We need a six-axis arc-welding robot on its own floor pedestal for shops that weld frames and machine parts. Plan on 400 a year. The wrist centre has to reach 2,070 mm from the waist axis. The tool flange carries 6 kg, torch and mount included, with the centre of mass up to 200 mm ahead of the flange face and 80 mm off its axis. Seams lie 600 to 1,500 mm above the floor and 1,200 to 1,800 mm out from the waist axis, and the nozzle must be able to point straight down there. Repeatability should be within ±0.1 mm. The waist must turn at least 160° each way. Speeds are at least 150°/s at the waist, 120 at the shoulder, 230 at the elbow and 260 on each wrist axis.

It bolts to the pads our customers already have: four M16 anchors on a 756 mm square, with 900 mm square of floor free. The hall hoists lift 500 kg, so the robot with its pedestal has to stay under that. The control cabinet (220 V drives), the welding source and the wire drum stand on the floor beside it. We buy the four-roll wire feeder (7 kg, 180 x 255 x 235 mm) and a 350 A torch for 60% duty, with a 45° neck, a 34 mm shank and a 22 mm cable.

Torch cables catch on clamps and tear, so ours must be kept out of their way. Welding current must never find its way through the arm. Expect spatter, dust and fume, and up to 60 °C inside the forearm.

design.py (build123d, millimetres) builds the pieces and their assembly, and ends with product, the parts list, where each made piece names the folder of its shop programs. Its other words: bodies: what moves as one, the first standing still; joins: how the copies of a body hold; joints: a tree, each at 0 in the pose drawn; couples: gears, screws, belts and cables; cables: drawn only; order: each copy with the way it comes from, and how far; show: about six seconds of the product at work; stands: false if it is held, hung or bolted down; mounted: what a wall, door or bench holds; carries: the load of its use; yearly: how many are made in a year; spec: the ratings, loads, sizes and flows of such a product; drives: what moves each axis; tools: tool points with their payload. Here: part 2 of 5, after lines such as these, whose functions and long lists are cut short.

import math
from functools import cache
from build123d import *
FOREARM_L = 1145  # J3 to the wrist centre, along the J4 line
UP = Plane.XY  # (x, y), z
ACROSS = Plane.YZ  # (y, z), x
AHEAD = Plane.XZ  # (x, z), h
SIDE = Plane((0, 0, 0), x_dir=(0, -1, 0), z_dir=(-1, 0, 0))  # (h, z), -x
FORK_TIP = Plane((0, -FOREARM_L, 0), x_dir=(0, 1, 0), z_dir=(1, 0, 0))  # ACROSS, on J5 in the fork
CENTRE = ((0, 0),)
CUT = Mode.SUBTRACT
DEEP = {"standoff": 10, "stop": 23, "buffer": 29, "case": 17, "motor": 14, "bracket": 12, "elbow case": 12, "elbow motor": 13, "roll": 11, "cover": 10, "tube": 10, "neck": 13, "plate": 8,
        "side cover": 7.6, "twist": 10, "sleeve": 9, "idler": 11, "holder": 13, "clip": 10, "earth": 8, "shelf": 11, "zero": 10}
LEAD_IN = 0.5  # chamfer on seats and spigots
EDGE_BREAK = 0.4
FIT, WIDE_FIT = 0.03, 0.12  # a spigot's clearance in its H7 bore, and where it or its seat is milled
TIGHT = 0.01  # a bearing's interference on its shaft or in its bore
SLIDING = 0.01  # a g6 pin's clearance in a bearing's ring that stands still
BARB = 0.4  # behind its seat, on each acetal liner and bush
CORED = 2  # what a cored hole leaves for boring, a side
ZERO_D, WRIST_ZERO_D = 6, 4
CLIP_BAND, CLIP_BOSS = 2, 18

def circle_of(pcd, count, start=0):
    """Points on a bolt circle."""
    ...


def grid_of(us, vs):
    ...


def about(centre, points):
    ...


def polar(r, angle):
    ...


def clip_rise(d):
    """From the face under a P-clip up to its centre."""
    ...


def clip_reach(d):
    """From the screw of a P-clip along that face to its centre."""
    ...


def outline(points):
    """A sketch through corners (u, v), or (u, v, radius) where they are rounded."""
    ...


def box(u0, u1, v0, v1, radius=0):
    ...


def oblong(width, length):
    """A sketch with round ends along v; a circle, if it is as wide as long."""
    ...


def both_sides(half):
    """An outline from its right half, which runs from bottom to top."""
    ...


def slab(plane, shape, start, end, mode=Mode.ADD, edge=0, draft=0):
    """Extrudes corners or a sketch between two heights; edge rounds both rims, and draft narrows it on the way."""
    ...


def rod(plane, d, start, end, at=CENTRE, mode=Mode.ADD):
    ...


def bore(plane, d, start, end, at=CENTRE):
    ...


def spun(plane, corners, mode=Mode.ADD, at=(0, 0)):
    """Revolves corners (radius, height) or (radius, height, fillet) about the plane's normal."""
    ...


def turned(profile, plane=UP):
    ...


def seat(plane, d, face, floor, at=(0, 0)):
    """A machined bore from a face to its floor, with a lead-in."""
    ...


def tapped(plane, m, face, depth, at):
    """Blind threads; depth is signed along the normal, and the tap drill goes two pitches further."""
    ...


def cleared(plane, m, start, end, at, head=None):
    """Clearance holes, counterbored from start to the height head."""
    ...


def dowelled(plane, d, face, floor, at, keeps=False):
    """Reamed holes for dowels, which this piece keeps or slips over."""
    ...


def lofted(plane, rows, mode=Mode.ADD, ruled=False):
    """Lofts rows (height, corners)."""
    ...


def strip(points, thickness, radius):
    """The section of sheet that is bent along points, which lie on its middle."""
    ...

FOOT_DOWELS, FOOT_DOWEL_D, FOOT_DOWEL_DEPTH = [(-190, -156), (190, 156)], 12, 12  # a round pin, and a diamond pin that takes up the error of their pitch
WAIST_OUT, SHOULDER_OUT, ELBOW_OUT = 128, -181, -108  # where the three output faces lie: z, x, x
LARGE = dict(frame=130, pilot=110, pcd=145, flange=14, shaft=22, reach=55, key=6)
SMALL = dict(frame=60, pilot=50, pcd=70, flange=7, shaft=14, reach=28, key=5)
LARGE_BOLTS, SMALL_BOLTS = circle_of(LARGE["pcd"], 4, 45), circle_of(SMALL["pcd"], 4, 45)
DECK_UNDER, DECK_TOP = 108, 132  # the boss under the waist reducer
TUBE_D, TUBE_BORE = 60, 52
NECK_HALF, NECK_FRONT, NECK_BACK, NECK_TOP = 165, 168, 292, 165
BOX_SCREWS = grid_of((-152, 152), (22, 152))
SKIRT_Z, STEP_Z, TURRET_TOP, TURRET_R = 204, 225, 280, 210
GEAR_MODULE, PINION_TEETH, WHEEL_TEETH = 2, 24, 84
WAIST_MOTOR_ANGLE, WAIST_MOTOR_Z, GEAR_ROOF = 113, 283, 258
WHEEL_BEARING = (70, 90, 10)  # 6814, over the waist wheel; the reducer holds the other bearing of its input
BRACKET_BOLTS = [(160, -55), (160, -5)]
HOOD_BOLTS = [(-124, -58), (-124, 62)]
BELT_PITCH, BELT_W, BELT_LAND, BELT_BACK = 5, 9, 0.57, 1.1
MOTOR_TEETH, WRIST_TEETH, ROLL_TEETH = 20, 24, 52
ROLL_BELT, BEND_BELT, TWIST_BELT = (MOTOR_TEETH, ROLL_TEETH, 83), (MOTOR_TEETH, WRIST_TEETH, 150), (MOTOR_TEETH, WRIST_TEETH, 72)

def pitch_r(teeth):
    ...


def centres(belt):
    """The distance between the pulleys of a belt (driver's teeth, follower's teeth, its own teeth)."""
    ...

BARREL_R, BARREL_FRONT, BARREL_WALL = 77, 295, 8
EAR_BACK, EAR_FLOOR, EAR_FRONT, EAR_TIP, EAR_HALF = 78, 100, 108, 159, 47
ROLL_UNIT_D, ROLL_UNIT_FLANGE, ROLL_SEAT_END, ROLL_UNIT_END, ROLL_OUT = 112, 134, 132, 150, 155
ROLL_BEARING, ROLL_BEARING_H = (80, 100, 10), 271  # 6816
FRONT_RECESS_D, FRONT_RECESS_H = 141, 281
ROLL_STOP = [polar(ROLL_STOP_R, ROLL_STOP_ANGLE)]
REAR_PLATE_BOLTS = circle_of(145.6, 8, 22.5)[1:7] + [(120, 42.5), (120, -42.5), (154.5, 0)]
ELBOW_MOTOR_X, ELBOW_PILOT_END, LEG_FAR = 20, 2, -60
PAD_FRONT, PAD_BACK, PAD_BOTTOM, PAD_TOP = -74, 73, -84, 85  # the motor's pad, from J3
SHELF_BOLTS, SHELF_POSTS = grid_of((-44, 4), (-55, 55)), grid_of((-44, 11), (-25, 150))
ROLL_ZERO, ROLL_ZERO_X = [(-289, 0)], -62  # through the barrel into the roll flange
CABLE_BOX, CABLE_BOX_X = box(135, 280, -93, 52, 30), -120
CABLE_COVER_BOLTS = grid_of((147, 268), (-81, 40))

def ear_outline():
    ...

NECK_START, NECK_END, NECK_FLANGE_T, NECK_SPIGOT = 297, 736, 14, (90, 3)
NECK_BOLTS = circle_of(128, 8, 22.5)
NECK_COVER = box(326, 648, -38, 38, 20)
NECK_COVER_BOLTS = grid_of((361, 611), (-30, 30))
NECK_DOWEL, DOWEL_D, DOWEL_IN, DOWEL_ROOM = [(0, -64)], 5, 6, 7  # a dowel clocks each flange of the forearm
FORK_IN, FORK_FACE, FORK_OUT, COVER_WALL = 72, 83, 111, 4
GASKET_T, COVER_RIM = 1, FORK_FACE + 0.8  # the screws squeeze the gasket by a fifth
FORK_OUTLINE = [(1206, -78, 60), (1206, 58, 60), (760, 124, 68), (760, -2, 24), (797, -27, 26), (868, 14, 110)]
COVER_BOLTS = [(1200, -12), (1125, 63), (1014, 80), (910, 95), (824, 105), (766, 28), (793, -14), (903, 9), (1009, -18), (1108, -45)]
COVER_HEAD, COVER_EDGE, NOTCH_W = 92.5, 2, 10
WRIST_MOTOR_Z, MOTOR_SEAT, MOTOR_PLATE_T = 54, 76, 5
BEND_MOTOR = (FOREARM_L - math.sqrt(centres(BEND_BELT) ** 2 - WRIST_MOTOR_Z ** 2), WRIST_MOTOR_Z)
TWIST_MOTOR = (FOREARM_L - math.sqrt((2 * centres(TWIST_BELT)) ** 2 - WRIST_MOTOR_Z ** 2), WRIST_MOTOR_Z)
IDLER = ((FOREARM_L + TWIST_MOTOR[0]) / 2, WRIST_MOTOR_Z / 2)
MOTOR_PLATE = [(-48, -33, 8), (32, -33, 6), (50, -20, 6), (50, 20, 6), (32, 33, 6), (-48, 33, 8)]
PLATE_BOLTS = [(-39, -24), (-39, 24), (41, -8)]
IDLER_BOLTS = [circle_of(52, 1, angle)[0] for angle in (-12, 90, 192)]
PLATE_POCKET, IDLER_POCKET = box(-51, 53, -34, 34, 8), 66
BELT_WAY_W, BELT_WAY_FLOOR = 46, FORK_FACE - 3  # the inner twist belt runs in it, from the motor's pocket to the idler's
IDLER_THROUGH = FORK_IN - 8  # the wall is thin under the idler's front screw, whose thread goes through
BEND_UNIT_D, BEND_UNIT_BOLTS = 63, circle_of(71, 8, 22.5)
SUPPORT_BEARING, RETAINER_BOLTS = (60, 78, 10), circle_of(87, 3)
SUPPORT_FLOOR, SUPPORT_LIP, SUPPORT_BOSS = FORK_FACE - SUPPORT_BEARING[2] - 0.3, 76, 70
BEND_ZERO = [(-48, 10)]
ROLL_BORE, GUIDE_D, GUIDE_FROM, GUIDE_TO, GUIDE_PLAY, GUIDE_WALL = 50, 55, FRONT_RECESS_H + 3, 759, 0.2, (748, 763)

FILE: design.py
GUIDE_END = GUIDE_TO - 2.5  # the tube ends short of its seat's floor, and is free to grow when warm
LEAD_CHANNEL = box(-16, 16, 32, 48, 7)
PLUG_WINDOWS = [(box(796, 843, 24, 68, 10), 1), (box(890, 944, 46, 84, 10), -1)]  # under the side covers, facing each motor's sockets
CROTCH = (FOREARM_L - 55, 112)  # where the gap between the arms starts to close, and over what length


@cache
def fork_shell():
    with BuildPart() as shell:
        slab(SIDE, FORK_OUTLINE, -FORK_FACE, FORK_FACE)
        slab(SIDE, box(802, 1300, -100, 16), -FORK_IN, FORK_IN, CUT)  # the torch cable runs under the motors
        with BuildSketch() as gap:
            with Locations((0, -CROTCH[0])):
                Ellipse(FORK_IN - 0.5, CROTCH[1])
            add(outline(box(-FORK_IN, FORK_IN, -1300, 12 - CROTCH[0])))
        slab(UP, gap.sketch, -100, 130, CUT)
        with BuildPart() as root:
            lofted(AHEAD, [(NECK_END, box(-73, 73, -73, 73, 72)), (NECK_END + 8, box(-74, 74, -74, 74, 72)),
                           (768, box(-81, 81, -76, 80, 70)), (812, box(-82, 82, -74, 100, 66))], ruled=True)
            slab(SIDE, [(772, -90), (830, -90), (830, 15), (803, 15), (778, -30, 60)], -100, 100, CUT)
        add(root.part)
        slab(UP, box(-20, 20, -770, -740, 3), -83, -70)  # lug
        rod(FORK_TIP, 98, -SUPPORT_BOSS, -FORK_IN - 1)
    return shell.part


@cache
def fork_rooms():
    with BuildPart() as room:
        slab(SIDE, [(776, 31, 6), (798, 21, 20), (962, 21, 8), (962, 87, 8), (790, 108, 30), (776, 60)], -64, 64, edge=5)
        slab(AHEAD, LEAD_CHANNEL, GUIDE_WALL[0] - 4, 790)
        rod(AHEAD, NECK_SPIGOT[0] - 8, NECK_END - 40, GUIDE_WALL[0])
        rod(AHEAD, ROLL_BORE - 2 * CORED, NECK_END, GUIDE_WALL[1] + 3)
        lofted(AHEAD, [(GUIDE_WALL[1], box(-26, 26, -26, 26, 25)), (774, box(-37, 37, -62, 21, 35)), (803, box(-38, 38, -66, 15.5, 35))], ruled=True)
        slab(AHEAD, box(-37, 37, -60, 14, 30), 790, 830)
        for motor, side in ((BEND_MOTOR, -1), (TWIST_MOTOR, 1)):
            slab(SIDE, about(motor, box(-33, 33, -31.5, 31.5, 4)), side * 50, side * 120)
        for window, side in PLUG_WINDOWS:
            slab(SIDE, window, side * 50, side * 120)
    return (room.part,)


def make_fork():
    with BuildPart() as fork:
        add(fork_shell())
        add(fork_rooms(), mode=CUT)
        seat(AHEAD, NECK_SPIGOT[0], NECK_END, NECK_END + 4)
        tapped(AHEAD, 5, NECK_END, DEEP["neck"], NECK_BOLTS)
        dowelled(AHEAD, DOWEL_D, NECK_END, NECK_END + DOWEL_IN, NECK_DOWEL, keeps=True)
        seat(AHEAD, GUIDE_D + GUIDE_PLAY, GUIDE_WALL[0], GUIDE_TO + GUIDE_PLAY)
        bore(AHEAD, ROLL_BORE, GUIDE_TO, GUIDE_WALL[1] + 1)
        for motor, side in ((BEND_MOTOR, -1), (TWIST_MOTOR, 1)):
            slab(SIDE, about(motor, PLATE_POCKET), side * MOTOR_SEAT, side * FORK_FACE, CUT)
            tapped(SIDE, 4, side * MOTOR_SEAT, -side * DEEP["plate"], about(motor, PLATE_BOLTS))
            tapped(SIDE, 4, side * FORK_FACE, -side * DEEP["side cover"], COVER_BOLTS)
        bore(SIDE, IDLER_POCKET, MOTOR_SEAT, FORK_FACE, [IDLER])
        with BuildSketch() as belt_way:
            SlotCenterPoint((Vector(TWIST_MOTOR) + Vector(IDLER)) / 2, IDLER, BELT_WAY_W)
        slab(SIDE, belt_way.sketch, BELT_WAY_FLOOR, FORK_FACE, CUT)
        bore(SIDE, 4, MOTOR_SEAT, IDLER_THROUGH, about(IDLER, IDLER_BOLTS[:1]))  # M4
        tapped(SIDE, 4, MOTOR_SEAT, -DEEP["plate"], about(IDLER, IDLER_BOLTS[1:]))
        seat(FORK_TIP, BEND_UNIT_D, FORK_FACE, FORK_IN)
        bore(FORK_TIP, 4, FORK_IN, FORK_FACE, BEND_UNIT_BOLTS)  # M4
        bore(FORK_TIP, WRIST_ZERO_D, FORK_IN, FORK_FACE, BEND_ZERO)
        seat(FORK_TIP, SUPPORT_BEARING[1], -FORK_FACE, -SUPPORT_FLOOR)
        bore(FORK_TIP, SUPPORT_LIP, -SUPPORT_FLOOR, -SUPPORT_BOSS)
        bore(FORK_TIP, 4, -SUPPORT_BOSS, -FORK_FACE, RETAINER_BOLTS)  # M4
    return fork.part


@cache
def cover_inside():
    """The opening of a side cover and of its gasket: a wall all round, and a boss at each screw."""
    with BuildSketch() as inside:
        add(outline(FORK_OUTLINE))
        offset(amount=-COVER_WALL)
        with Locations(*COVER_BOLTS):
            Circle(8, mode=CUT)
        fillet([v for v in inside.vertices() if min(math.dist((v.X, v.Y), p) for p in COVER_BOLTS) < 8.1], 3)
    return inside.sketch


def cover_notches():
    """For each screw of a side cover: its place, and the angle at which its notch runs out of the rim."""
    rim = outline(FORK_OUTLINE).wire()
    ways = [rim.closest_points(Vertex(u, v, 0))[0] - Vector(u, v) for u, v in COVER_BOLTS]
    return [(u, v, math.degrees(math.atan2(way.Y, way.X))) for (u, v), way in zip(COVER_BOLTS, ways)]


@cache
def cover_shell(side):
    with BuildPart() as shell:
        slab(SIDE, FORK_OUTLINE, -side * FORK_OUT, -side * COVER_RIM, draft=1)
        fillet(shell.faces().sort_by(Axis.X)[-1 if side > 0 else 0].edges(), COVER_EDGE)
        slab(SIDE, cover_inside(), -side * COVER_RIM, -side * (FORK_OUT - COVER_WALL), CUT, draft=1.5)
        fillet(shell.faces().filter_by(Plane.YZ).sort_by(Axis.X)[1].edges(), 2)
    return shell.part


def side_cover(side):
    with BuildPart() as cover:
        add(cover_shell(side))
        with BuildSketch() as notches:
            for u, v, angle in cover_notches():
                with Locations(Pos(u, v) * Rot(0, 0, angle) * Pos(5, 0)):
                    SlotCenterToCenter(10, NOTCH_W)
        slab(SIDE, notches.sketch, -side * COVER_HEAD, -side * FORK_OUT, CUT)
        cleared(SIDE, 4, -side * COVER_HEAD, -side * FORK_FACE, COVER_BOLTS)
    return cover.part


def make_near_cover():
    return side_cover(1)


def make_far_cover():
    return side_cover(-1)


# ---------------------------------------------------------------- wrist housing, about the wrist centre
CHEEK_R, CHEEK_NEAR, CHEEK_FAR, BEND_OUT, BEND_HEAD, SLOT_FAR = 44, 69, -67, 50, 40, -24
WRIST_BACK, WRIST_FLOOR, WRIST_FACE, WRIST_R = 17, 20.5, 84, 68
TWIST_UNIT_D, TWIST_UNIT_BACK, RING_ROOM_D, LINER_D = 100, 46, 90, 40
TWIST_BOLTS = grid_of((-57, 57), (-55, 55))
BEND_OUT_D, BEND_OUT_BOLTS = 38, circle_of(27, 6, 30)  # the output face of a size 17 unit, six M5
SLEEVE_D, SLEEVE_FLANGE_D, SLEEVE_SEAT, PINION_FLOOR = 58, 75, -62, -31.5
SLEEVE_BOLTS = circle_of(68, 6, 30)
CAP_D, CAP_W, DRIVER_HOLE = 35, 5, 33
LINER_BOSS_D, LINER_BOSS_H = 47, 25
WRIST_PLUGS, WRIST_PLUG_Z = [(0, -32)], 52  # grease goes in above the bevel gears and out below them


@cache
def wrist_outline():
    with BuildSketch() as face:
        Circle(WRIST_R)
        with Locations(*TWIST_BOLTS):
            Circle(11)
        add(outline(box(-60, 60, -58, 58)))
        fillet(face.vertices(), 6)
    return face.sketch


@cache
def wrist_shell():
    with BuildPart() as shell:
        spun(AHEAD, [(0, WRIST_BACK), (50, WRIST_BACK, 6), (54, 42), (WRIST_R - 4, 71), (0, 71)])
        slab(AHEAD, wrist_outline(), 69, WRIST_FACE)
        with BuildSketch() as cheek:
            Circle(CHEEK_R)
            add(outline([(0, -CHEEK_R + 1), (72, -48), (72, 48), (0, CHEEK_R - 1)]))
        slab(SIDE, cheek.sketch, -SLOT_FAR, -CHEEK_FAR, edge=4)
        slab(SIDE, cheek.sketch, -BEND_HEAD, -CHEEK_NEAR, edge=4)
    return shell.part


@cache
def wrist_rooms():
    with BuildPart() as room:
        spun(AHEAD, [(0, -60), (17, -60), (17, LINER_BOSS_H + CORED), (RING_ROOM_D / 2 - CORED, LINER_BOSS_H + CORED), (RING_ROOM_D / 2 - CORED, 120), (0, 120)])
    return (room.part,)


def make_wrist_housing():
    with BuildPart() as housing:
        add(wrist_shell())
        add(wrist_rooms(), mode=CUT)
        seat(AHEAD, TWIST_UNIT_D, WRIST_FACE, TWIST_UNIT_BACK - 1)
        spun(AHEAD, [(0, LINER_BOSS_H), (LINER_BOSS_D / 2, LINER_BOSS_H), (LINER_BOSS_D / 2, WRIST_FLOOR), (RING_ROOM_D / 2, WRIST_FLOOR), (RING_ROOM_D / 2, WRIST_FACE), (0, WRIST_FACE)], CUT)
        bore(AHEAD, LINER_D, WRIST_BACK, LINER_BOSS_H)
        for side in (-1, 1):
            bore(UP, 6, side * (RING_ROOM_D / 2 - 1), side * WRIST_R, WRIST_PLUGS)  # M6
        tapped(AHEAD, 5, WRIST_FACE, -DEEP["twist"], TWIST_BOLTS)
        bore(ACROSS, BEND_UNIT_D + 3, CHEEK_NEAR, BEND_OUT + 2)
        seat(ACROSS, BEND_OUT_D, BEND_OUT + 2, BEND_OUT)
        cleared(ACROSS, 5, BEND_OUT, BEND_HEAD, BEND_OUT_BOLTS)
        bore(ACROSS, WRIST_ZERO_D, CHEEK_NEAR, CHEEK_NEAR - DEEP["zero"], BEND_ZERO)
        bore(ACROSS, SLEEVE_FLANGE_D + 2, CHEEK_FAR, SLEEVE_SEAT)
        seat(ACROSS, SLEEVE_D, SLEEVE_SEAT, PINION_FLOOR)
        seat(ACROSS, CAP_D, PINION_FLOOR, PINION_FLOOR + CAP_W)
        bore(ACROSS, DRIVER_HOLE, PINION_FLOOR, SLOT_FAR)
        tapped(ACROSS, 4, SLEEVE_SEAT, DEEP["sleeve"], SLEEVE_BOLTS)
    return housing.part


# ---------------------------------------------------------------- gears
def flank(module, teeth, backlash):
    """(radius, half angle) from the root to the tip of a 20 degree involute tooth."""
    pitch = module * teeth / 2
    base, root = pitch * math.cos(math.radians(20)), pitch - 1.25 * module
    involute = lambda r: math.sqrt(max(r * r / base ** 2 - 1, 0)) - math.acos(min(base / r, 1))
    half = (math.pi * module / 2 - backlash) / (2 * pitch) + involute(pitch)
    return [(r, half - involute(r)) for r in (root, pitch, pitch + module)]


def spur_teeth(teeth):
    side = flank(GEAR_MODULE, teeth, GEAR_BACKLASH)
    with BuildSketch() as gear:
        with BuildLine():
            for k in range(teeth):
                rise, fall, following = ([(r * math.cos(t := 2 * math.pi * n / teeth + way * a), r * math.sin(t)) for r, a in side] for n, way in ((k, -1), (k, 1), (k + 1, -1)))
                ThreePointArc(*rise)
                Line(rise[-1], fall[-1])
                ThreePointArc(*fall[::-1])
                Line(fall[0], following[0])
        make_face()
    return gear.sketch


def keyed_bore(d, key, depth, start, end):
    """A hub's bore with its DIN 6885 keyway, toward +x."""
    bore(UP, d, start, end)
    slab(UP, box(0, d / 2 + depth, -key / 2, key / 2), start, end, CUT)


# ---------------------------------------------------------------- waist drive
GEAR_BACKLASH, WHEEL_Z, WHEEL_W, WHEEL_BORE, WHEEL_PILOT = 0.04, 228, 18, 68, 7
WHEEL_BOLTS, WHEEL_R = circle_of(86, 6), GEAR_MODULE * (WHEEL_TEETH / 2 + 1)
WHEEL_JOURNAL, WHEEL_SHOULDER, WHEEL_TOP = WHEEL_BEARING[0] + TIGHT, GEAR_ROOF - WHEEL_Z, GEAR_ROOF - WHEEL_Z + WHEEL_BEARING[2]
WHEEL = [(WHEEL_BORE / 2, 0, LEAD_IN), (WHEEL_R, 0), (WHEEL_R, WHEEL_W), (37, WHEEL_W), (37, WHEEL_SHOULDER), (WHEEL_JOURNAL / 2, WHEEL_SHOULDER), (WHEEL_JOURNAL / 2, WHEEL_TOP, LEAD_IN),
         (31, WHEEL_TOP, LEAD_IN), (31, WHEEL_PILOT), (WHEEL_BORE / 2, WHEEL_PILOT)]
PINION_Z, PINION_W, PINION_L, PINION_KEYWAY = 225, 24, 48, 2.8
PINION = [(LARGE["shaft"] / 2, 0), (GEAR_MODULE * (PINION_TEETH / 2 + 1), 0), (GEAR_MODULE * (PINION_TEETH / 2 + 1), PINION_W), (19, PINION_W), (19, PINION_L, 1), (LARGE["shaft"] / 2, PINION_L, LEAD_IN)]
TUBE_PRESS, CARRIER_BORE = 0.09, 60.2
TUBE_GROOVE_R, TUBE_GROOVE = 28.5, (140, 142.65)  # its O-ring keeps the grease in the carrier
WAIST_TUBE = [(TUBE_BORE / 2, DECK_UNDER - 5, 1.5), (32, DECK_UNDER - 5, LEAD_IN), (32, DECK_UNDER), ((TUBE_D + TUBE_PRESS) / 2, DECK_UNDER), ((TUBE_D + TUBE_PRESS) / 2, WAIST_OUT),
              (TUBE_D / 2 - 0.05, WAIST_OUT + 2), (TUBE_D / 2 - 0.05, WAIST_MOTOR_Z), (TUBE_D / 2 - 1.5, WAIST_MOTOR_Z + 5), (TUBE_BORE / 2, WAIST_MOTOR_Z + 5, 1)]
# An acetal bush in each mouth of the tube keeps the harness off the steel; its barbed fingers snap into a groove
TUBE_BUSH_R, TUBE_BUSH_L, BARB_DEPTH = TUBE_BORE / 2 - 0.05, 15, 12
FINGERS, FINGER_R, FINGER_ROOT, FINGER_SLIT = 8, 24.5, 3, 5
TUBE_BUSH = [(FINGER_R, -TUBE_BUSH_L), (TUBE_BUSH_R - 0.3, -TUBE_BUSH_L), (TUBE_BUSH_R + BARB, -BARB_DEPTH - 0.5), (TUBE_BUSH_R + BARB, -BARB_DEPTH), (TUBE_BUSH_R, -BARB_DEPTH), (TUBE_BUSH_R, 0),
             (29, 0), (29, 5, LEAD_IN), (26.5, 5), (24.5, 4), (23.4, 2.2), (23, 0), (23, -1), (FINGER_R, -FINGER_ROOT)]
BARB_GROOVE_R, BARB_GROOVE_W, BARB_PLAY = TUBE_BORE / 2 + 0.6, 2.65, 0.2
BARB_GROOVES = [sorted(mouth + way * (BARB_DEPTH - BARB_PLAY + w) for w in (0, BARB_GROOVE_W)) for mouth, way in ((WAIST_TUBE[0][1], 1), (WAIST_TUBE[-1][1], -1))]


def make_waist_wheel():
    with BuildPart() as wheel:
        turned(WHEEL)
        slab(UP, spur_teeth(WHEEL_TEETH), -1, WHEEL_TOP + 1, Mode.INTERSECT)
        cleared(UP, 6, WHEEL_W, 0, WHEEL_BOLTS)
    return wheel.part


def make_waist_pinion():
    with BuildPart() as pinion:
        turned(PINION)
        slab(UP, spur_teeth(PINION_TEETH), -1, PINION_L + 1, Mode.INTERSECT)
        slab(UP, box(0, LARGE["shaft"] / 2 + PINION_KEYWAY, -LARGE["key"] / 2, LARGE["key"] / 2), 0, PINION_L, CUT)
    return pinion.part


def make_waist_tube():
    with BuildPart() as tube:
        turned(WAIST_TUBE)
        spun(UP, box(TUBE_GROOVE_R, TUBE_D, *TUBE_GROOVE), CUT)
        for groove in BARB_GROOVES:
            bore(UP, 2 * BARB_GROOVE_R, *groove)
    return tube.part


def make_tube_bush():
    with BuildPart() as bush:
        turned(TUBE_BUSH)
        with BuildSketch() as slits:
            with PolarLocations(TUBE_BUSH_R, FINGERS):
                Rectangle(2 * FINGER_SLIT, FINGER_SLIT)
        slab(UP, slits.sketch, -TUBE_BUSH_L, -FINGER_ROOT, CUT)
    return bush.part


# ---------------------------------------------------------------- connector box at the base's rear
BOX_HALF, BOX_LOW, BOX_HIGH, BOX_DEPTH, BOX_T, PANEL_T = 172, 3, 171, 56, 2, 4
PANEL_Y = NECK_BACK + BOX_DEPTH
BOX_OPENING, PANEL_OUTLINE = box(-135, 135, 30, 144, 15), box(-BOX_HALF, BOX_HALF, BOX_LOW, BOX_HIGH, 3)
# On the rear panel: two 24 B connectors, three round sockets, the battery and its board
PLUG_PLACES, PLUG_CUTOUT, PLUG_BOLTS = [(-72, 118), (-72, 58)], box(-56, 56, -18, 18, 3), grid_of((-65, 65), (-16, 16))
SOCKET_PLACES, SOCKET_D, SOCKET_BOLTS = [(36, 128), (36, 88), (36, 48)], 26, [(-20, 0), (20, 0)]
BATTERY_PLACE, BATTERY_BOLTS = (104, 122), [(-24, 0), (24, 0)]
BOARD_PLACE, BOARD_SIZE, BOARD_T, BOARD_GAP = (104, 66), (70, 50), 1.6, 8
BOARD_BOLTS, BOARD_IN, BOARD_OUT = grid_of((-30, 30), (-20, 20)), 16, -14  # the battery's and the encoders' plug
EARTH_BOLT = [(104, 22)]


def make_connector_box():
    with BuildPart() as tray:
        front, back, mid, flat = NECK_BACK + BOX_T / 2, PANEL_Y, BOX_T / 2, 2 * BOX_T + 1
        slab(UP, strip([(mid - BOX_HALF, back), (mid - BOX_HALF, front), (BOX_HALF - mid, front), (BOX_HALF - mid, back)], BOX_T, BOX_T), BOX_LOW + flat, BOX_HIGH - flat)
        slab(ACROSS, strip([(back, BOX_LOW + mid), (front, BOX_LOW + mid), (front, BOX_HIGH - mid), (back, BOX_HIGH - mid)], BOX_T, BOX_T), flat - BOX_HALF, BOX_HALF - flat)
        for z in (BOX_LOW, BOX_HIGH - BOX_T):  # top and bottom reach out over the corners
            slab(UP, box(-BOX_HALF, BOX_HALF, NECK_BACK + 3 * BOX_T, back), z, z + BOX_T)
        for x in (-BOX_HALF, BOX_HALF - BOX_T):
            slab(ACROSS, box(NECK_BACK + 3 * BOX_T, back, BOX_LOW + BOX_T + 0.5, BOX_HIGH - BOX_T - 0.5), x, x + BOX_T)
        slab(AHEAD, BOX_OPENING, -NECK_BACK, -NECK_BACK - BOX_T, CUT)
        cleared(AHEAD, 5, -NECK_BACK, -NECK_BACK - BOX_T, BOX_SCREWS)
    return tray.part


PANEL_M4 = [p for place in PLUG_PLACES for p in about(place, PLUG_BOLTS)] + [p for place in SOCKET_PLACES for p in about(place, SOCKET_BOLTS)]
PANEL_M3 = about(BATTERY_PLACE, BATTERY_BOLTS) + about(BOARD_PLACE, BOARD_BOLTS)


def make_connector_panel():
    front, back = -PANEL_Y, -PANEL_Y - PANEL_T
    with BuildPart() as panel:
        slab(AHEAD, PANEL_OUTLINE, front, back)
        chamfer(panel.faces().sort_by(Axis.Y)[-1].edges(), EDGE_BREAK)
        for place in PLUG_PLACES:
            slab(AHEAD, about(place, PLUG_CUTOUT), front, back, CUT)
        bore(AHEAD, SOCKET_D + 1, front, back, SOCKET_PLACES)
        cleared(AHEAD, 5, front, back, BOX_SCREWS)
        bore(AHEAD, 4, front, back, PANEL_M4 + EARTH_BOLT)  # M4
        bore(AHEAD, 3, front, back, PANEL_M3)  # M3
    return panel.part


def make_battery_board():
    with BuildPart() as board:
        Box(*BOARD_SIZE, BOARD_T, align=(Align.CENTER, Align.CENTER, Align.MIN))
        bore(UP, 3.2, 0, BOARD_T, BOARD_BOLTS)
    return board.part


# ---------------------------------------------------------------- on the turret: bracket and cable hood
BRACKET_T, BRACKET_X, BRACKET_TOP, BRACKET_BEND = 4, 188, 412, 4
BRACKET_PLAN = [(104, -126), (BRACKET_X, -78), (BRACKET_X, 20)]
BRACKET_BOSSES = grid_of((-45, -8), (322, 380))
BOSS = [(3, 0), (9, 0), (9, 2), (6, 6), (3, 6)]  # M6
HOOD_PROFILE = [(-100, 286, 3), (-78, 250, 3), (116, 250, 3), (116, 346, 6), (10, 346, 6)]
HOOD_FAR, HOOD_NEAR, HOOD_WALL = -265, -136, 4
HOOD_PORT = Plane((-236, -45, 316), x_dir=(1, 0, 0), z_dir=(0, -60, 110))  # for the wire conduit
HOOD_EXIT, HOOD_EXIT_D, HOOD_FOOT = (-228, 48), 48, TURRET_TOP + 8


def make_turret_bracket():
    lift, rear = BRACKET_BEND + BRACKET_T, BRACKET_PLAN[-1][1]
    with BuildPart() as bracket:
        slab(UP, strip(BRACKET_PLAN, BRACKET_T, BRACKET_BEND), TURRET_TOP + lift + 1, BRACKET_TOP)
        foot = [(146, TURRET_TOP + BRACKET_T / 2), (BRACKET_X, TURRET_TOP + BRACKET_T / 2), (BRACKET_X, TURRET_TOP + 20)]
        slab(AHEAD, strip(foot, BRACKET_T, BRACKET_BEND), -rear, 70)
        slab(ACROSS, [(rear - 18, BRACKET_TOP), (rear, BRACKET_TOP - 18), (rear, BRACKET_TOP)], BRACKET_X - 5, BRACKET_X + 5, CUT)
        cleared(UP, 6, TURRET_TOP, TURRET_TOP + BRACKET_T, BRACKET_BOLTS)
        cleared(ACROSS, 6, BRACKET_X - 5, BRACKET_X + 5, BRACKET_BOSSES)
    return bracket.part


def make_bracket_boss():
    with BuildPart() as boss:
        turned(BOSS)
    return boss.part


@cache
def hood_shell():
    with BuildPart() as shell:
        slab(ACROSS, HOOD_PROFILE, HOOD_FAR, HOOD_NEAR, edge=2)
        for x, y in HOOD_BOLTS:
            slab(UP, box(x - 30, x + 10, y - 10, y + 10, 8), TURRET_TOP - 2, HOOD_FOOT)
        bore(UP, 2 * TURRET_R + 4, 240, TURRET_TOP)
    return shell.part


@cache
def hood_rooms():
    with BuildPart() as room:
        slab(ACROSS, [(-94, 284), (-67, 240), (112, 240), (112, 342, 3), (11, 342, 3)], HOOD_FAR + HOOD_WALL, HOOD_NEAR - HOOD_WALL)
        slab(ACROSS, box(-16, 40, 240, 330, 18), HOOD_NEAR - 10, HOOD_NEAR + 50)
        rod(UP, HOOD_EXIT_D, 330, 380, [HOOD_EXIT])
        rod(HOOD_PORT, 34, -12, 40)
    return (room.part,)


def make_cable_hood():
    with BuildPart() as hood:
        add(hood_shell())
        add(hood_rooms(), mode=CUT)
        cleared(UP, 6, HOOD_FOOT, TURRET_TOP, HOOD_BOLTS)
    return hood.part


# ---------------------------------------------------------------- elbow: cable cover, rear plate and roll drive
CABLE_COVER_TIP, CABLE_COVER_T = -172, 7
REAR_PLATE_T, LINER_SEAT, ROLL_LINER_D = 8, 54, 53.5
ROLL_INPUT_H, ROLL_INPUT_BOLTS, ROLL_HOLLOW = 94, circle_of(66, 6), 55
ROLL_OUT_BOLTS, ROLL_TUBE_BOLTS = circle_of(95, 8), circle_of(67, 8, 22.5)
ROLL_PULLEY_HEAD, ROLL_BELT_H, GROOVE_D, GROOVE_DEPTH = 85, 87, 3.2, 2.2
ROLL_PULLEY = [(ROLL_HOLLOW / 2, 81, LEAD_IN), (pitch_r(ROLL_TEETH) - BELT_LAND, 81), (pitch_r(ROLL_TEETH) - BELT_LAND, ROLL_INPUT_H), (29 + FIT, ROLL_INPUT_H, LEAD_IN), (29 + FIT, 91), (ROLL_HOLLOW / 2, 91)]

ROLL_TUBE_FLANGE, ROLL_COLLAR, ROLL_OUT_R, ROLL_WAIST_R = ROLL_OUT + 8, 260, 52, 30
ROLL_WAIST_BLEND = 5  # the waist carries the forearm's bending into flange and collar
# Each of the wrist's four leads is tied down on the tube's waist, and passes collar and flange by a countersunk hole of its own, outside the torch cable's bore
LEAD_ANGLES, LEAD_R, LEAD_HOLE_D, TIE_H = (45, 90, 135, 180), 33.5, 7, 250
LEAD_HOLES, ROLL_DOWEL = [polar(LEAD_R, angle) for angle in LEAD_ANGLES], [(0, -LEAD_R)]
ROLL_TUBE = [(ROLL_BORE / 2, ROLL_OUT - 2, 1), (32 - FIT / 2, ROLL_OUT - 2, LEAD_IN), (32 - FIT / 2, ROLL_OUT), (ROLL_OUT_R, ROLL_OUT, LEAD_IN), (ROLL_OUT_R, ROLL_TUBE_FLANGE, LEAD_IN),
             (ROLL_WAIST_R, ROLL_TUBE_FLANGE), (ROLL_WAIST_R, ROLL_COLLAR),
             (43, ROLL_COLLAR), (43, ROLL_BEARING_H), ((ROLL_BEARING[0] + TIGHT) / 2, ROLL_BEARING_H), ((ROLL_BEARING[0] + TIGHT) / 2, FRONT_RECESS_H, LEAD_IN), (28 - FIT / 2, FRONT_RECESS_H),
             (28 - FIT / 2, FRONT_RECESS_H + 3, LEAD_IN), (ROLL_BORE / 2, FRONT_RECESS_H + 3, 1)]
ROLL_FLANGE_HEAD = 288
ROLL_FLANGE = [(28, FRONT_RECESS_H, LEAD_IN), (43, FRONT_RECESS_H), (43, FRONT_RECESS_H + 2), (69.5, FRONT_RECESS_H + 2, LEAD_IN), (69.5, NECK_START, LEAD_IN),
               (NECK_SPIGOT[0] / 2, NECK_START, LEAD_IN), (NECK_SPIGOT[0] / 2, NECK_START - 3.5), (28, NECK_START - 3.5, LEAD_IN)]
ROLL_LINER = [(ROLL_BORE / 2, EAR_BACK - REAR_PLATE_T - 2, 1), (29, EAR_BACK - REAR_PLATE_T - 2), (29, EAR_BACK - REAR_PLATE_T), (LINER_SEAT / 2, EAR_BACK - REAR_PLATE_T), (LINER_SEAT / 2, EAR_BACK + 0.3),
              (LINER_SEAT / 2 + BARB, EAR_BACK + 0.3), (LINER_SEAT / 2 + BARB, EAR_BACK + 0.8), (ROLL_LINER_D / 2, EAR_BACK + 2.5), (ROLL_LINER_D / 2, ROLL_OUT - 4, LEAD_IN), (ROLL_BORE / 2, ROLL_OUT - 4, LEAD_IN)]
NUT_PLATE, NUT_PLATE_T, NUT_PLATE_BORE = box(-31, 31, -31, 31, 6), 5, 42


def dome_rows(wall=0):
    (h0, z0, _), _, (h1, z1, _), _ = CABLE_BOX
    return [(rise - wall * (rise > 140), box(h0 + inset + wall, h1 - inset / 3 - wall, z0 + inset + wall, z1 - inset - wall, r - wall))
            for rise, inset, r in ((-CABLE_BOX_X - wall, 6, 52), (138, 12, 49), (156, 24, 42), (-CABLE_COVER_TIP, 44, 24))]


@cache
def cable_cover_shell():
    with BuildPart() as shell:
        lofted(SIDE, [(-CABLE_BOX_X + 2, dome_rows()[0][1]), *dome_rows()[1:]])
        slab(SIDE, CABLE_BOX, -CABLE_BOX_X, -CABLE_BOX_X + CABLE_COVER_T, draft=2)
    return shell.part


@cache
def cable_cover_rooms():
    with BuildPart() as room:
        lofted(SIDE, dome_rows(4))
        slab(SIDE, dome_rows(4)[0][1], 80, dome_rows(4)[0][0])
    return (room.part,)


def make_cable_cover():
    with BuildPart() as cover:
        add(cable_cover_shell())
        add(cable_cover_rooms(), mode=CUT)
        cleared(SIDE, 4, -CABLE_BOX_X + CABLE_COVER_T, -CABLE_BOX_X, CABLE_COVER_BOLTS)
    return cover.part


def make_rear_plate():
    back = EAR_BACK - REAR_PLATE_T
    with BuildPart() as plate:
        slab(AHEAD, ear_outline(), back, EAR_BACK)
        bore(AHEAD, LINER_SEAT, back, EAR_BACK)
        cleared(AHEAD, 4, back, EAR_BACK, REAR_PLATE_BOLTS)
    return plate.part


def grooves(plane, teeth, start, end, phase=0):
    """The round-bottomed grooves of an HTD 5M pulley; the first lies at phase."""
    with BuildSketch() as slots:
        with PolarLocations(pitch_r(teeth) - BELT_LAND - GROOVE_DEPTH + GROOVE_D / 2 + 1, teeth, phase):
            SlotCenterToCenter(2, GROOVE_D)
    slab(plane, slots.sketch, start, end, CUT)


def make_roll_pulley():
    with BuildPart() as pulley:
        turned(ROLL_PULLEY, AHEAD)
        grooves(AHEAD, ROLL_TEETH, ROLL_PULLEY[0][1], ROLL_INPUT_H, 180 + belt_phases(ROLL_BELT)[1])
        cleared(AHEAD, 3, ROLL_PULLEY[0][1], ROLL_INPUT_H, ROLL_INPUT_BOLTS, ROLL_PULLEY_HEAD)
    return pulley.part


def make_roll_nut_plate():
    with BuildPart() as plate:
        slab(UP, NUT_PLATE, 0, NUT_PLATE_T)
        bore(UP, NUT_PLATE_BORE, 0, NUT_PLATE_T)
        bore(UP, 5, 0, NUT_PLATE_T, SMALL_BOLTS)  # M5
    return plate.part


def make_roll_tube():
    with BuildPart() as tube:
        turned(ROLL_TUBE, AHEAD)
        fillet([e for e in tube.edges().filter_by(GeomType.CIRCLE) if math.isclose(e.radius, ROLL_WAIST_R)], ROLL_WAIST_BLEND)
        cleared(AHEAD, 4, ROLL_TUBE_FLANGE, ROLL_OUT, ROLL_OUT_BOLTS)
        tapped(AHEAD, 5, FRONT_RECESS_H, -DEEP["tube"], ROLL_TUBE_BOLTS)
        for at in LEAD_HOLES:
            seat(AHEAD, LEAD_HOLE_D, FRONT_RECESS_H, ROLL_COLLAR - ROLL_WAIST_BLEND, at)
        dowelled(AHEAD, DOWEL_D, FRONT_RECESS_H, FRONT_RECESS_H - DOWEL_IN, ROLL_DOWEL, keeps=True)
    return tube.part


def make_roll_flange():
    with BuildPart() as flange:
        turned(ROLL_FLANGE, AHEAD)
        cleared(AHEAD, 5, NECK_START, FRONT_RECESS_H, ROLL_TUBE_BOLTS, ROLL_FLANGE_HEAD)
        bore(AHEAD, 5, NECK_START, FRONT_RECESS_H, NECK_BOLTS + ROLL_STOP)  # M5
        for at in LEAD_HOLES:
            seat(AHEAD, LEAD_HOLE_D, NECK_START - 3.5, FRONT_RECESS_H, at)
        dowelled(AHEAD, DOWEL_D, FRONT_RECESS_H, NECK_START, ROLL_DOWEL)
        dowelled(AHEAD, DOWEL_D, NECK_START, NECK_START - DOWEL_IN, NECK_DOWEL, keeps=True)
        bore(ACROSS, WRIST_ZERO_D, -BARREL_R, ROLL_ZERO_X, ROLL_ZERO)
    return flange.part


def make_guide_tube():
    with BuildPart() as tube:
        rod(AHEAD, GUIDE_D, GUIDE_FROM, GUIDE_END)
        bore(AHEAD, ROLL_BORE, GUIDE_FROM, GUIDE_END)
    return tube.part


def make_roll_liner():
    with BuildPart() as liner:
        turned(ROLL_LINER, AHEAD)
    return liner.part


# ---------------------------------------------------------------- feeder shelf, about J3
SHELF_T, SHELF_SEAT, SHELF_TOP = 3, PAD_TOP + 2, 110
SHELF_FAR, SHELF_NEAR, SHELF_FRONT, SHELF_BACK, SHELF_SKIRT = -82, 84, -62, 176, 84
SHELF_SLOTS = [-38, 22, 82, 130]
FEEDER_BOLTS = [(-72, 105), (-72, 160), (62, -50), (62, 160)]
BRACKET_FRONT, BRACKET_END, BRACKET_SIDE = -66, 200, 26
POST_H = SHELF_TOP - 2 * SHELF_T - SHELF_SEAT
BUSH_D, BUSH_L, BUSH_COLLAR, BUSH_T = 7, 8, 11, 2  # insulating bushes keep the welding current off the screws of shelf and torch
POST = [(BUSH_D / 2, 0), (9, 0, LEAD_IN), (9, POST_H, LEAD_IN), (BUSH_D / 2, POST_H)]


def make_shelf_bracket():
    mid = SHELF_SEAT + SHELF_T / 2
    with BuildPart() as bracket:
        slab(ACROSS, strip([(BRACKET_FRONT, mid), (BRACKET_END, mid), (BRACKET_END, 126)], SHELF_T, SHELF_T), LEG_FAR, BRACKET_SIDE - 6)
        slab(AHEAD, strip([(0, mid), (BRACKET_SIDE, mid), (BRACKET_SIDE, 68)], SHELF_T, SHELF_T), -BRACKET_END + 18, -30)
        end = [(LEG_FAR, 95), (BRACKET_SIDE + 8, 95), (BRACKET_SIDE + 8, 80, 3), (128, 80, 3), (112, 126, 3), (LEG_FAR, 126)]
        slab(AHEAD, end, -BRACKET_END - SHELF_T / 2, -BRACKET_END + SHELF_T / 2)
        bore(AHEAD, 6.6, -BRACKET_END - 5, -BRACKET_END + 5, [(114, 89), (105, 116)])  # for the wire conduit's holder
        cleared(UP, 6, SHELF_SEAT, SHELF_SEAT + SHELF_T, SHELF_BOLTS)
        cleared(UP, 4, SHELF_SEAT, SHELF_SEAT + SHELF_T, SHELF_POSTS)
    return bracket.part


def make_feeder_shelf():
    mid = SHELF_TOP - SHELF_T / 2
    with BuildPart() as shelf:
        slab(AHEAD, strip([(SHELF_FAR, mid), (SHELF_NEAR, mid), (SHELF_NEAR, SHELF_SKIRT)], SHELF_T, SHELF_T), -SHELF_BACK, -SHELF_FRONT)
        for y in SHELF_SLOTS:
            slab(ACROSS, box(y - 18, y + 18, 89, 95, 2.9), SHELF_NEAR - 5, SHELF_NEAR + 5, CUT)
        bore(UP, BUSH_D + 0.5, SHELF_TOP - SHELF_T, SHELF_TOP, SHELF_POSTS)
        cleared(UP, 6, SHELF_TOP - SHELF_T, SHELF_TOP, FEEDER_BOLTS)
    return shelf.part


def make_shelf_post():
    with BuildPart() as post:
        turned(POST)
    return post.part


# ---------------------------------------------------------------- forearm: covers and wrist drives
NECK_COVER_T = 2
INNER_BELT, OUTER_BELT = 87.5, 99
IDLER_BEARING, PINION_BEARING = (12, 21, 5), (15, 28, 7)  # 6801, 6902
IDLER_FROM, IDLER_STEP, IDLER_TO = 82, 93, 104
IDLER_BEARINGS, IDLER_HOLE = (IDLER_FROM, 96), 5.5
# Only the turning ring of each bearing is pressed; the other slides on the idler's pin, or in the sleeve's H7 bore
IDLER_SEAT = [(0, MOTOR_SEAT), (31, MOTOR_SEAT, LEAD_IN), (31, 81, LEAD_IN), (7.4, 81), (7.4, IDLER_FROM), (6 - SLIDING / 2, IDLER_FROM), (6 - SLIDING / 2, 101, LEAD_IN), (0, 101)]
IDLER_BORE, PINION_BORE = (IDLER_BEARING[1] - TIGHT) / 2, PINION_BEARING[1] / 2
IDLER_PULLEY = [(IDLER_BORE, IDLER_FROM, 0.3), (pitch_r(WRIST_TEETH) - BELT_LAND, IDLER_FROM), (pitch_r(WRIST_TEETH) - BELT_LAND, IDLER_STEP), (pitch_r(MOTOR_TEETH) - BELT_LAND, IDLER_STEP),
                (pitch_r(MOTOR_TEETH) - BELT_LAND, IDLER_TO), (IDLER_BORE, IDLER_TO, 0.3), (IDLER_BORE, 96), (9, 96), (9, 87), (IDLER_BORE, 87)]
SLEEVE_FROM, SLEEVE_TO, SLEEVE_HEAD = 53, 86, 67
SLEEVE_SHOULDER, SLEEVE_SCALLOP = FORK_FACE - SUPPORT_BEARING[2], 7.5  # the support bearing's shoulder, and the room in it for each screw's head
PINION_BEARINGS = (SLEEVE_FROM, SLEEVE_TO - PINION_BEARING[2])
PINION_SEAL, PINION_SEAL_FLOOR = (15, 24, 5), 66  # between the bearings: it keeps the bevel gears' grease from the belts
PULLEY_NOSE = 18  # the wrist pulley's hub bears on its bearing's inner ring alone
PINION_SLEEVE = [(PINION_BORE, SLEEVE_FROM, LEAD_IN), ((SLEEVE_D - FIT) / 2, SLEEVE_FROM, LEAD_IN), ((SLEEVE_D - FIT) / 2, -SLEEVE_SEAT), (SLEEVE_FLANGE_D / 2, -SLEEVE_SEAT, LEAD_IN), (SLEEVE_FLANGE_D / 2, SLEEVE_HEAD),
                 (32, SLEEVE_HEAD), (32, SLEEVE_SHOULDER), ((SUPPORT_BEARING[0] + TIGHT) / 2, SLEEVE_SHOULDER), ((SUPPORT_BEARING[0] + TIGHT) / 2, FORK_FACE, LEAD_IN), (20, FORK_FACE),
                 (20, SLEEVE_TO, LEAD_IN), (PINION_BORE, SLEEVE_TO, LEAD_IN), (PINION_BORE, SLEEVE_TO - 7), (12, SLEEVE_TO - 7), (12, PINION_SEAL_FLOOR + 3), (10, PINION_SEAL_FLOOR + 3),
                 (10, PINION_SEAL_FLOOR), (PINION_SEAL[1] / 2, PINION_SEAL_FLOOR), (PINION_SEAL[1] / 2, SLEEVE_FROM + 7, LEAD_IN), (PINION_BORE, SLEEVE_FROM + 7)]
BEVEL_FROM = 37
PINION_SHAFT = [(0, BEVEL_FROM - 3), (10, BEVEL_FROM - 3, LEAD_IN), (10, BEVEL_FROM), (7.5 + TIGHT / 2, BEVEL_FROM), (7.5 + TIGHT / 2, 104, LEAD_IN), (0, 104)]
SHAFT_KEYS, KEY_W, KEY_L, KEY_FLOOR = (45, 95), 5, 12, 4.5
RETAINER_BORE, RETAINER_D, RETAINER_EAR, RETAINER_T = 74, 85, 10, 2
TWIST_OUT, FLANGE_H, FLANGE_HEAD = 88, 100, 95
# The liner is the inner wall of the bevel gears' grease room: pressed into the housing, and sealed in the tool flange. Its mouth is flared for the torch cable
TWIST_SEAL, TWIST_SEAL_H, LINER_PRESS, LINER_TRACK = (40, 47, 4), TWIST_OUT - 2, 0.06, LINER_D - 0.04
WRIST_LINER = [(21.5, WRIST_BACK - 3), (22.5, WRIST_BACK - 3), (22.5, WRIST_BACK), ((LINER_D + LINER_PRESS) / 2, WRIST_BACK), ((LINER_D + LINER_PRESS) / 2, LINER_BOSS_H), (LINER_TRACK / 2, LINER_BOSS_H + 2),
               (LINER_TRACK / 2, 91.5), (19.2, 93), (18, 93, LEAD_IN), (18, WRIST_BACK + 5), (18.8, WRIST_BACK), (20, WRIST_BACK - 2)]
TWIST_OUT_BOLTS, TOOL_BOLTS = circle_of(80, 6), circle_of(66, 6, 30)
TOOL_PIN, TOOL_PIN_D, TOOL_PIN_IN, TOOL_PIN_ROOM = [polar(33, 285)], 4, 5, 6
TWIST_ZERO, TWIST_ZERO_Z = [(0, -91)], -40  # through the reducer's housing into the flange's rim
# Tool flange: locating bores 55 H7 and 45 H7, six M4 and a dowel of 4
TOOL_FLANGE = [(TWIST_SEAL[1] / 2, TWIST_SEAL_H, LEAD_IN), (28 - FIT / 2, TWIST_SEAL_H, LEAD_IN), (28 - FIT / 2, TWIST_OUT), (46, TWIST_OUT, LEAD_IN), (46, FLANGE_H, LEAD_IN), (27.5, FLANGE_H, LEAD_IN),
               (27.5, FLANGE_H - 4), (22.5, FLANGE_H - 4), (22.5, TWIST_SEAL_H + TWIST_SEAL[2]), (TWIST_SEAL[1] / 2, TWIST_SEAL_H + TWIST_SEAL[2])]


def make_neck_cover():
    with BuildPart() as cover:
        slab(SIDE, NECK_COVER, -NECK_COVER_T / 2, NECK_COVER_T / 2)
        cleared(SIDE, 4, -NECK_COVER_T, NECK_COVER_T, NECK_COVER_BOLTS)
    return cover.part


def make_cover_gasket():
    with BuildPart() as gasket:
        slab(SIDE, FORK_OUTLINE, -GASKET_T / 2, GASKET_T / 2)
        slab(SIDE, cover_inside(), -GASKET_T, GASKET_T, CUT)
        cleared(SIDE, 4, -GASKET_T, GASKET_T, COVER_BOLTS)
    return gasket.part


def make_motor_plate():
    with BuildPart() as plate:
        slab(SIDE, MOTOR_PLATE, -MOTOR_PLATE_T / 2, MOTOR_PLATE_T / 2)
        bore(SIDE, SMALL["pilot"] + 0.3, -MOTOR_PLATE_T, MOTOR_PLATE_T)
        bore(SIDE, 5, -MOTOR_PLATE_T, MOTOR_PLATE_T, SMALL_BOLTS)  # M5
        for u, v in PLATE_BOLTS:  # slots, to tension the belt
            slab(SIDE, box(u - 5, u + 5, v - 2.5, v + 2.5, 2), -MOTOR_PLATE_T, MOTOR_PLATE_T, CUT)
    return plate.part


def make_idler_seat():
    with BuildPart() as idler:
        turned(IDLER_SEAT)
        bore(UP, IDLER_HOLE, MOTOR_SEAT, MOTOR_SEAT + MOTOR_PLATE_T, IDLER_BOLTS)  # wide for M4, to tension the belt
        tapped(UP, 5, IDLER_SEAT[-1][1], -DEEP["idler"], CENTRE)
    return idler.part


def belt_phases(belt):
    """The angles, from the line of centres, at which a groove of each pulley takes a tooth of the belt."""
    r1, r2, c = pitch_r(belt[0]), pitch_r(belt[1]), centres(belt)
    top, run = math.pi / 2 + math.asin((r2 - r1) / c), math.sqrt(c * c - (r2 - r1) ** 2)
    return math.degrees(top), math.degrees(top - (-run % BELT_PITCH) / r2)


def make_idler_pulley():
    driver, follower = belt_phases(TWIST_BELT)
    with BuildPart() as pulley:
        turned(IDLER_PULLEY)
        grooves(UP, WRIST_TEETH, IDLER_FROM, IDLER_STEP, follower)
        grooves(UP, MOTOR_TEETH, IDLER_STEP, IDLER_TO, driver)
    return pulley.part


def make_pinion_sleeve():
    with BuildPart() as sleeve:
        turned(PINION_SLEEVE)
        cleared(UP, 4, SLEEVE_HEAD, -SLEEVE_SEAT, SLEEVE_BOLTS)
        bore(UP, SLEEVE_SCALLOP, SLEEVE_HEAD, SLEEVE_SHOULDER, SLEEVE_BOLTS)
    return sleeve.part


def make_pinion_shaft():
    with BuildPart() as shaft:
        turned(PINION_SHAFT)
        with BuildSketch() as keyways:
            with Locations(*[(0, z) for z in SHAFT_KEYS]):
                SlotOverall(KEY_L, KEY_W, rotation=90)
        slab(ACROSS, keyways.sketch, KEY_FLOOR, 10, CUT)
    return shaft.part


def make_bearing_retainer():
    with BuildPart() as ring:
        with BuildSketch() as shape:
            Circle(RETAINER_D / 2)
            with Locations(*RETAINER_BOLTS):
                Circle(RETAINER_EAR / 2)
            fillet(shape.vertices().sort_by_distance((0, 0, 0))[:2 * len(RETAINER_BOLTS)], 2)
        extrude(amount=RETAINER_T)
        bore(UP, RETAINER_BORE, 0, RETAINER_T)
        cleared(UP, 4, 0, RETAINER_T, RETAINER_BOLTS)
    return ring.part


def make_wrist_liner():
    with BuildPart() as liner:
        turned(WRIST_LINER, AHEAD)
    return liner.part


def make_tool_flange():
    with BuildPart() as flange:
        turned(TOOL_FLANGE, AHEAD)
        cleared(AHEAD, 4, FLANGE_H, TWIST_OUT, TWIST_OUT_BOLTS, FLANGE_HEAD)
        bore(AHEAD, 4, FLANGE_H, TWIST_OUT, TOOL_BOLTS)  # M4
        dowelled(AHEAD, TOOL_PIN_D, FLANGE_H, FLANGE_H - TOOL_PIN_IN, TOOL_PIN, keeps=True)
        bore(UP, WRIST_ZERO_D, -WRIST_R, TWIST_ZERO_Z, TWIST_ZERO)
    return flange.part


# ---------------------------------------------------------------- torch mount, along J6
RING_FROM, HOLDER_HEAD, RING_TO, COLLAR_ROOM = 113, 119, 129, 11.5
RING_HEAD = RING_FROM + BUSH_L
INSULATOR = [(19, FLANGE_H - 3), (27.45, FLANGE_H - 3, LEAD_IN), (27.45, FLANGE_H), (42, FLANGE_H), (42, RING_FROM, LEAD_IN), (27.5, RING_FROM, LEAD_IN), (27.5, RING_FROM - 4), (19, RING_FROM - 4)]
TORCH_RING = [(21, RING_FROM - 3, LEAD_IN), (27.45, RING_FROM - 3, LEAD_IN), (27.45, RING_FROM), (40, RING_FROM, LEAD_IN), (40, RING_TO, 1), (21, RING_TO, LEAD_IN)]
HOLDER_BOLTS, RING_BOLTS = [(-8, -32), (8, -32)], [p for p in TOOL_BOLTS if p[1] > -30]
# Dowels clock each piece on the next, from the flange to the torch; the insulator's two lie apart, and neither goes through it
RING_PIN, HOLDER_PINS, TORCH_PIN = [polar(33, 60)], [(-15.5, -28), (15.5, -28)], [(0, -27)]
CLAMP_FROM, CLAMP_TO, TORCH_D, CLAMP_SLIT = 186, 214, 34, 2
HOLDER_ARM = both_sides([(14, -40, 3), (20, -34, 3), (20, -24, 2)])
HOLDER_CLAMP = both_sides([(14, -40, 3), (20, -34, 3), (20, -22, 11), (27, -12, 3), (27, 16, 3), (15, 32, 3)])  # the inside corners take the cutter's radius
CLAMP_SCREW, CLAMP_HEAD = [(-(CLAMP_FROM + CLAMP_TO) / 2, 24)], 11


def make_insulator():
    with BuildPart() as disc:
        turned(INSULATOR, AHEAD)
        cleared(AHEAD, 4, RING_FROM, FLANGE_H, RING_BOLTS)
        dowelled(AHEAD, TOOL_PIN_D, FLANGE_H, FLANGE_H + TOOL_PIN_ROOM, TOOL_PIN)
        dowelled(AHEAD, TOOL_PIN_D, RING_FROM, RING_FROM - TOOL_PIN_ROOM, RING_PIN)
    return disc.part


def make_torch_ring():
    with BuildPart() as ring:
        turned(TORCH_RING, AHEAD)
        bore(AHEAD, BUSH_D, RING_TO, RING_FROM, RING_BOLTS)
        bore(AHEAD, COLLAR_ROOM, RING_TO, RING_HEAD, RING_BOLTS)
        cleared(AHEAD, 5, RING_FROM, RING_TO, HOLDER_BOLTS, HOLDER_HEAD)
        dowelled(AHEAD, TOOL_PIN_D, RING_FROM, RING_FROM + TOOL_PIN_IN, RING_PIN, keeps=True)
        dowelled(AHEAD, TOOL_PIN_D, RING_TO, RING_TO - TOOL_PIN_ROOM, HOLDER_PINS)
    return ring.part


def make_torch_holder():
    with BuildPart() as holder:
        slab(AHEAD, HOLDER_ARM, RING_TO, CLAMP_FROM)
        slab(AHEAD, HOLDER_CLAMP, CLAMP_FROM, CLAMP_TO)
        bore(AHEAD, TORCH_D, CLAMP_FROM, CLAMP_TO)
        slab(AHEAD, box(-CLAMP_SLIT / 2, CLAMP_SLIT / 2, 0, 40), CLAMP_FROM, CLAMP_TO, CUT)
        cleared(ACROSS, 6, 30, 0, CLAMP_SCREW, CLAMP_HEAD)
        bore(ACROSS, 6, 0, -30, CLAMP_SCREW)  # M6
        tapped(AHEAD, 5, RING_TO, DEEP["holder"], HOLDER_BOLTS)
        dowelled(AHEAD, TOOL_PIN_D, RING_TO, RING_TO + TOOL_PIN_IN, HOLDER_PINS, keeps=True)
        dowelled(AHEAD, DOWEL_D, CLAMP_TO, CLAMP_TO - DOWEL_IN, TORCH_PIN, keeps=True)
    return holder.part


# ================================================================ bought parts
def ring(bore_d, outside, start, end):
    with BuildPart() as part:
        turned([(bore_d / 2, start), (outside / 2, start), (outside / 2, end), (bore_d / 2, end)])
    return part.part


def hexagon(across):
    with BuildSketch() as shape:
        RegularPolygon(across / 2, 6, major_radius=False)
    return shape.sketch


CAP_HEAD = {3: (5.5, 2.5), 4: (7, 3), 5: (8.5, 4), 6: (10, 5), 8: (13, 6), 10: (16, 8), 12: (18, 10), 16: (24, 14)}  # head, key
BUTTON_HEAD = {3: (5.7, 2), 4: (7.6, 2.5), 5: (9.5, 3), 6: (10.5, 4)}


@cache
def make_screw(standard, m, length):
    """ISO 4762 cap screw, ISO 7380 button screw or ISO 4026 set screw."""
    shank = [(0, -length), (m / 2, -length, 0.1 * m), (m / 2, 0)]
    with BuildPart() as screw:
        if standard == "ISO4762":
            (head, key), top = CAP_HEAD[m], m
            turned(shank + [(head / 2, 0), (head / 2, top, 0.08 * m), (0, top)])
        elif standard == "ISO7380":
            (head, key), top = BUTTON_HEAD[m], 0.55 * m
            turned(shank + [(head / 2, 0), (head / 2, 0.1 * m), (0.4 * head, 0.35 * m), (0.24 * head, top), (0, top)])
        else:
            key, top = m / 2, 0
            turned(shank + [(0, 0)])
        slab(UP, hexagon(key), top - 0.45 * m, top, CUT)
    return screw.part


def make_dowel(d, length):
    with BuildPart() as pin:
        turned([(0, 0), (d / 2, 0, d / 10), (d / 2, length, d / 10), (0, length)])
    return pin.part


def make_standoff(m, across, length, stud):
    with BuildPart() as standoff:
        slab(UP, hexagon(across), 0, length)
        rod(UP, m, -stud, 0)
        bore(UP, m, length - min(length - 1.5, 2.4 * m), length)
    return standoff.part


def make_diamond_pin():
    """DIN 6321 C; its two lands lie on y."""
    with BuildPart() as pin:
        add(make_dowel(FOOT_DOWEL_D, 2 * FOOT_DOWEL_DEPTH))
        for side in (-1, 1):
            slab(UP, [(side * u, v) for u, v in ((0.7, -7), (8, -7), (8, 7), (0.7, 7), (5, 0))], FOOT_DOWEL_DEPTH, 2 * FOOT_DOWEL_DEPTH, CUT)
    return pin.part


def make_buffer(m, stud, d, height):
    with BuildPart() as buffer:
        turned([(0, -stud), (m / 2, -stud, 1.5), (m / 2, 0), (d / 2, 0), (d / 2, height, 1.5), (0, height)])
        slab(UP, hexagon(m / 2), height - 7, height, CUT)
    return buffer.part


FITTING_L = 14


def make_fitting():
    with BuildPart() as fitting:
        slab(UP, hexagon(12), 0, FITTING_L)
        rod(UP, 8, -8, 0)
        bore(UP, 4, -8, FITTING_L)
        bore(UP, 6, 4, FITTING_L)
    return fitting.part


def make_lead_tie():
    """It lies on the roll tube's waist, and over the four leads."""
    with BuildPart() as tie:
        for grow, mode in ((1.4, Mode.ADD), (0, CUT)):
            with BuildSketch() as loop:
                over_leads = [polar(LEAD_R + 2.5 + grow, angle) for angle in (LEAD_ANGLES[0] - 5, 112.5, LEAD_ANGLES[-1] + 5)]
                on_waist = [polar(ROLL_WAIST_R + grow, angle) for angle in (LEAD_ANGLES[-1] + 39, 292.5, LEAD_ANGLES[0] - 39)]
                with BuildLine():
                    ThreePointArc(*over_leads)
                    Line(over_leads[-1], on_waist[0])
                    ThreePointArc(*on_waist)
                    Line(on_waist[-1], over_leads[0])
                make_face()
            slab(AHEAD, loop.sketch, TIE_H - 4, TIE_H + 4, mode)
    return tie.part


def make_nut():
    """ISO 4032 M4."""
    with BuildPart() as nut:
        slab(UP, hexagon(7), 0, 3.2)
        bore(UP, 4, 0, 3.2)
    return nut.part


def make_bush():
    r = BUSH_D / 2 - 0.1
    with BuildPart() as bush:
        turned([(2.1, 0.2 - BUSH_L), (r, 0.2 - BUSH_L), (r, 0), (BUSH_COLLAR / 2, 0), (BUSH_COLLAR / 2, BUSH_T), (2.1, BUSH_T)])
    return bush.part


CLIP_TAB, TERMINAL_T, TERMINAL_END, LOCK_WASHER_T, WASHER_T = 1.6, 1.6, (14, 0, 2.1), 0.5, 0.8


def make_clip(d):
    """Its screw stands at the origin, and the cable runs along y on the side of -x."""
    centre = [(-clip_reach(d), clip_rise(d))]
    with BuildPart() as clip:
        slab(UP, [(centre[0][0], -7), (7, -7, 5), (7, 7, 5), (centre[0][0], 7)], 0, CLIP_TAB)
        rod(AHEAD, d + 2 * CLIP_BAND - 0.2, -7.5, 7.5, centre)
        bore(AHEAD, d, -7.5, 7.5, centre)
        cleared(UP, 6, 0, CLIP_TAB, CENTRE)
    return clip.part


def make_terminal():
    end, _, rise = TERMINAL_END
    with BuildPart() as terminal:
        rod(UP, 8, 0, TERMINAL_T)
        slab(UP, box(0, 8, -2, 2), 0, TERMINAL_T)
        rod(ACROSS, 4.1, end - 7, end, [(0, rise)])
        bore(UP, 4.3, 0, TERMINAL_T)
    return terminal.part


def make_open_grommet(width, length, wall, rim=2):
    """For a hole of that size in a wall whose outside is z = 0."""
    with BuildPart() as grommet:
        for grow, start, end in ((4, 0, 2), (0, -wall, 0), (1, -wall - 2, -wall)):
            slab(UP, oblong(width + 2 * grow, length + 2 * grow), start, end)
        slab(UP, oblong(width - 2 * rim, length - 2 * rim), -wall - 2, 2, CUT)
    return grommet.part


def make_key():
    with BuildPart() as key:
        with BuildSketch() as shape:
            SlotOverall(KEY_L, KEY_W, rotation=90)
        slab(ACROSS, shape.sketch, KEY_FLOOR, KEY_FLOOR + KEY_W)
    return key.part


def make_o_ring(inside, cord):
    with BuildPart() as seal:
        Torus((inside + cord) / 2, cord / 2)
    return seal.part
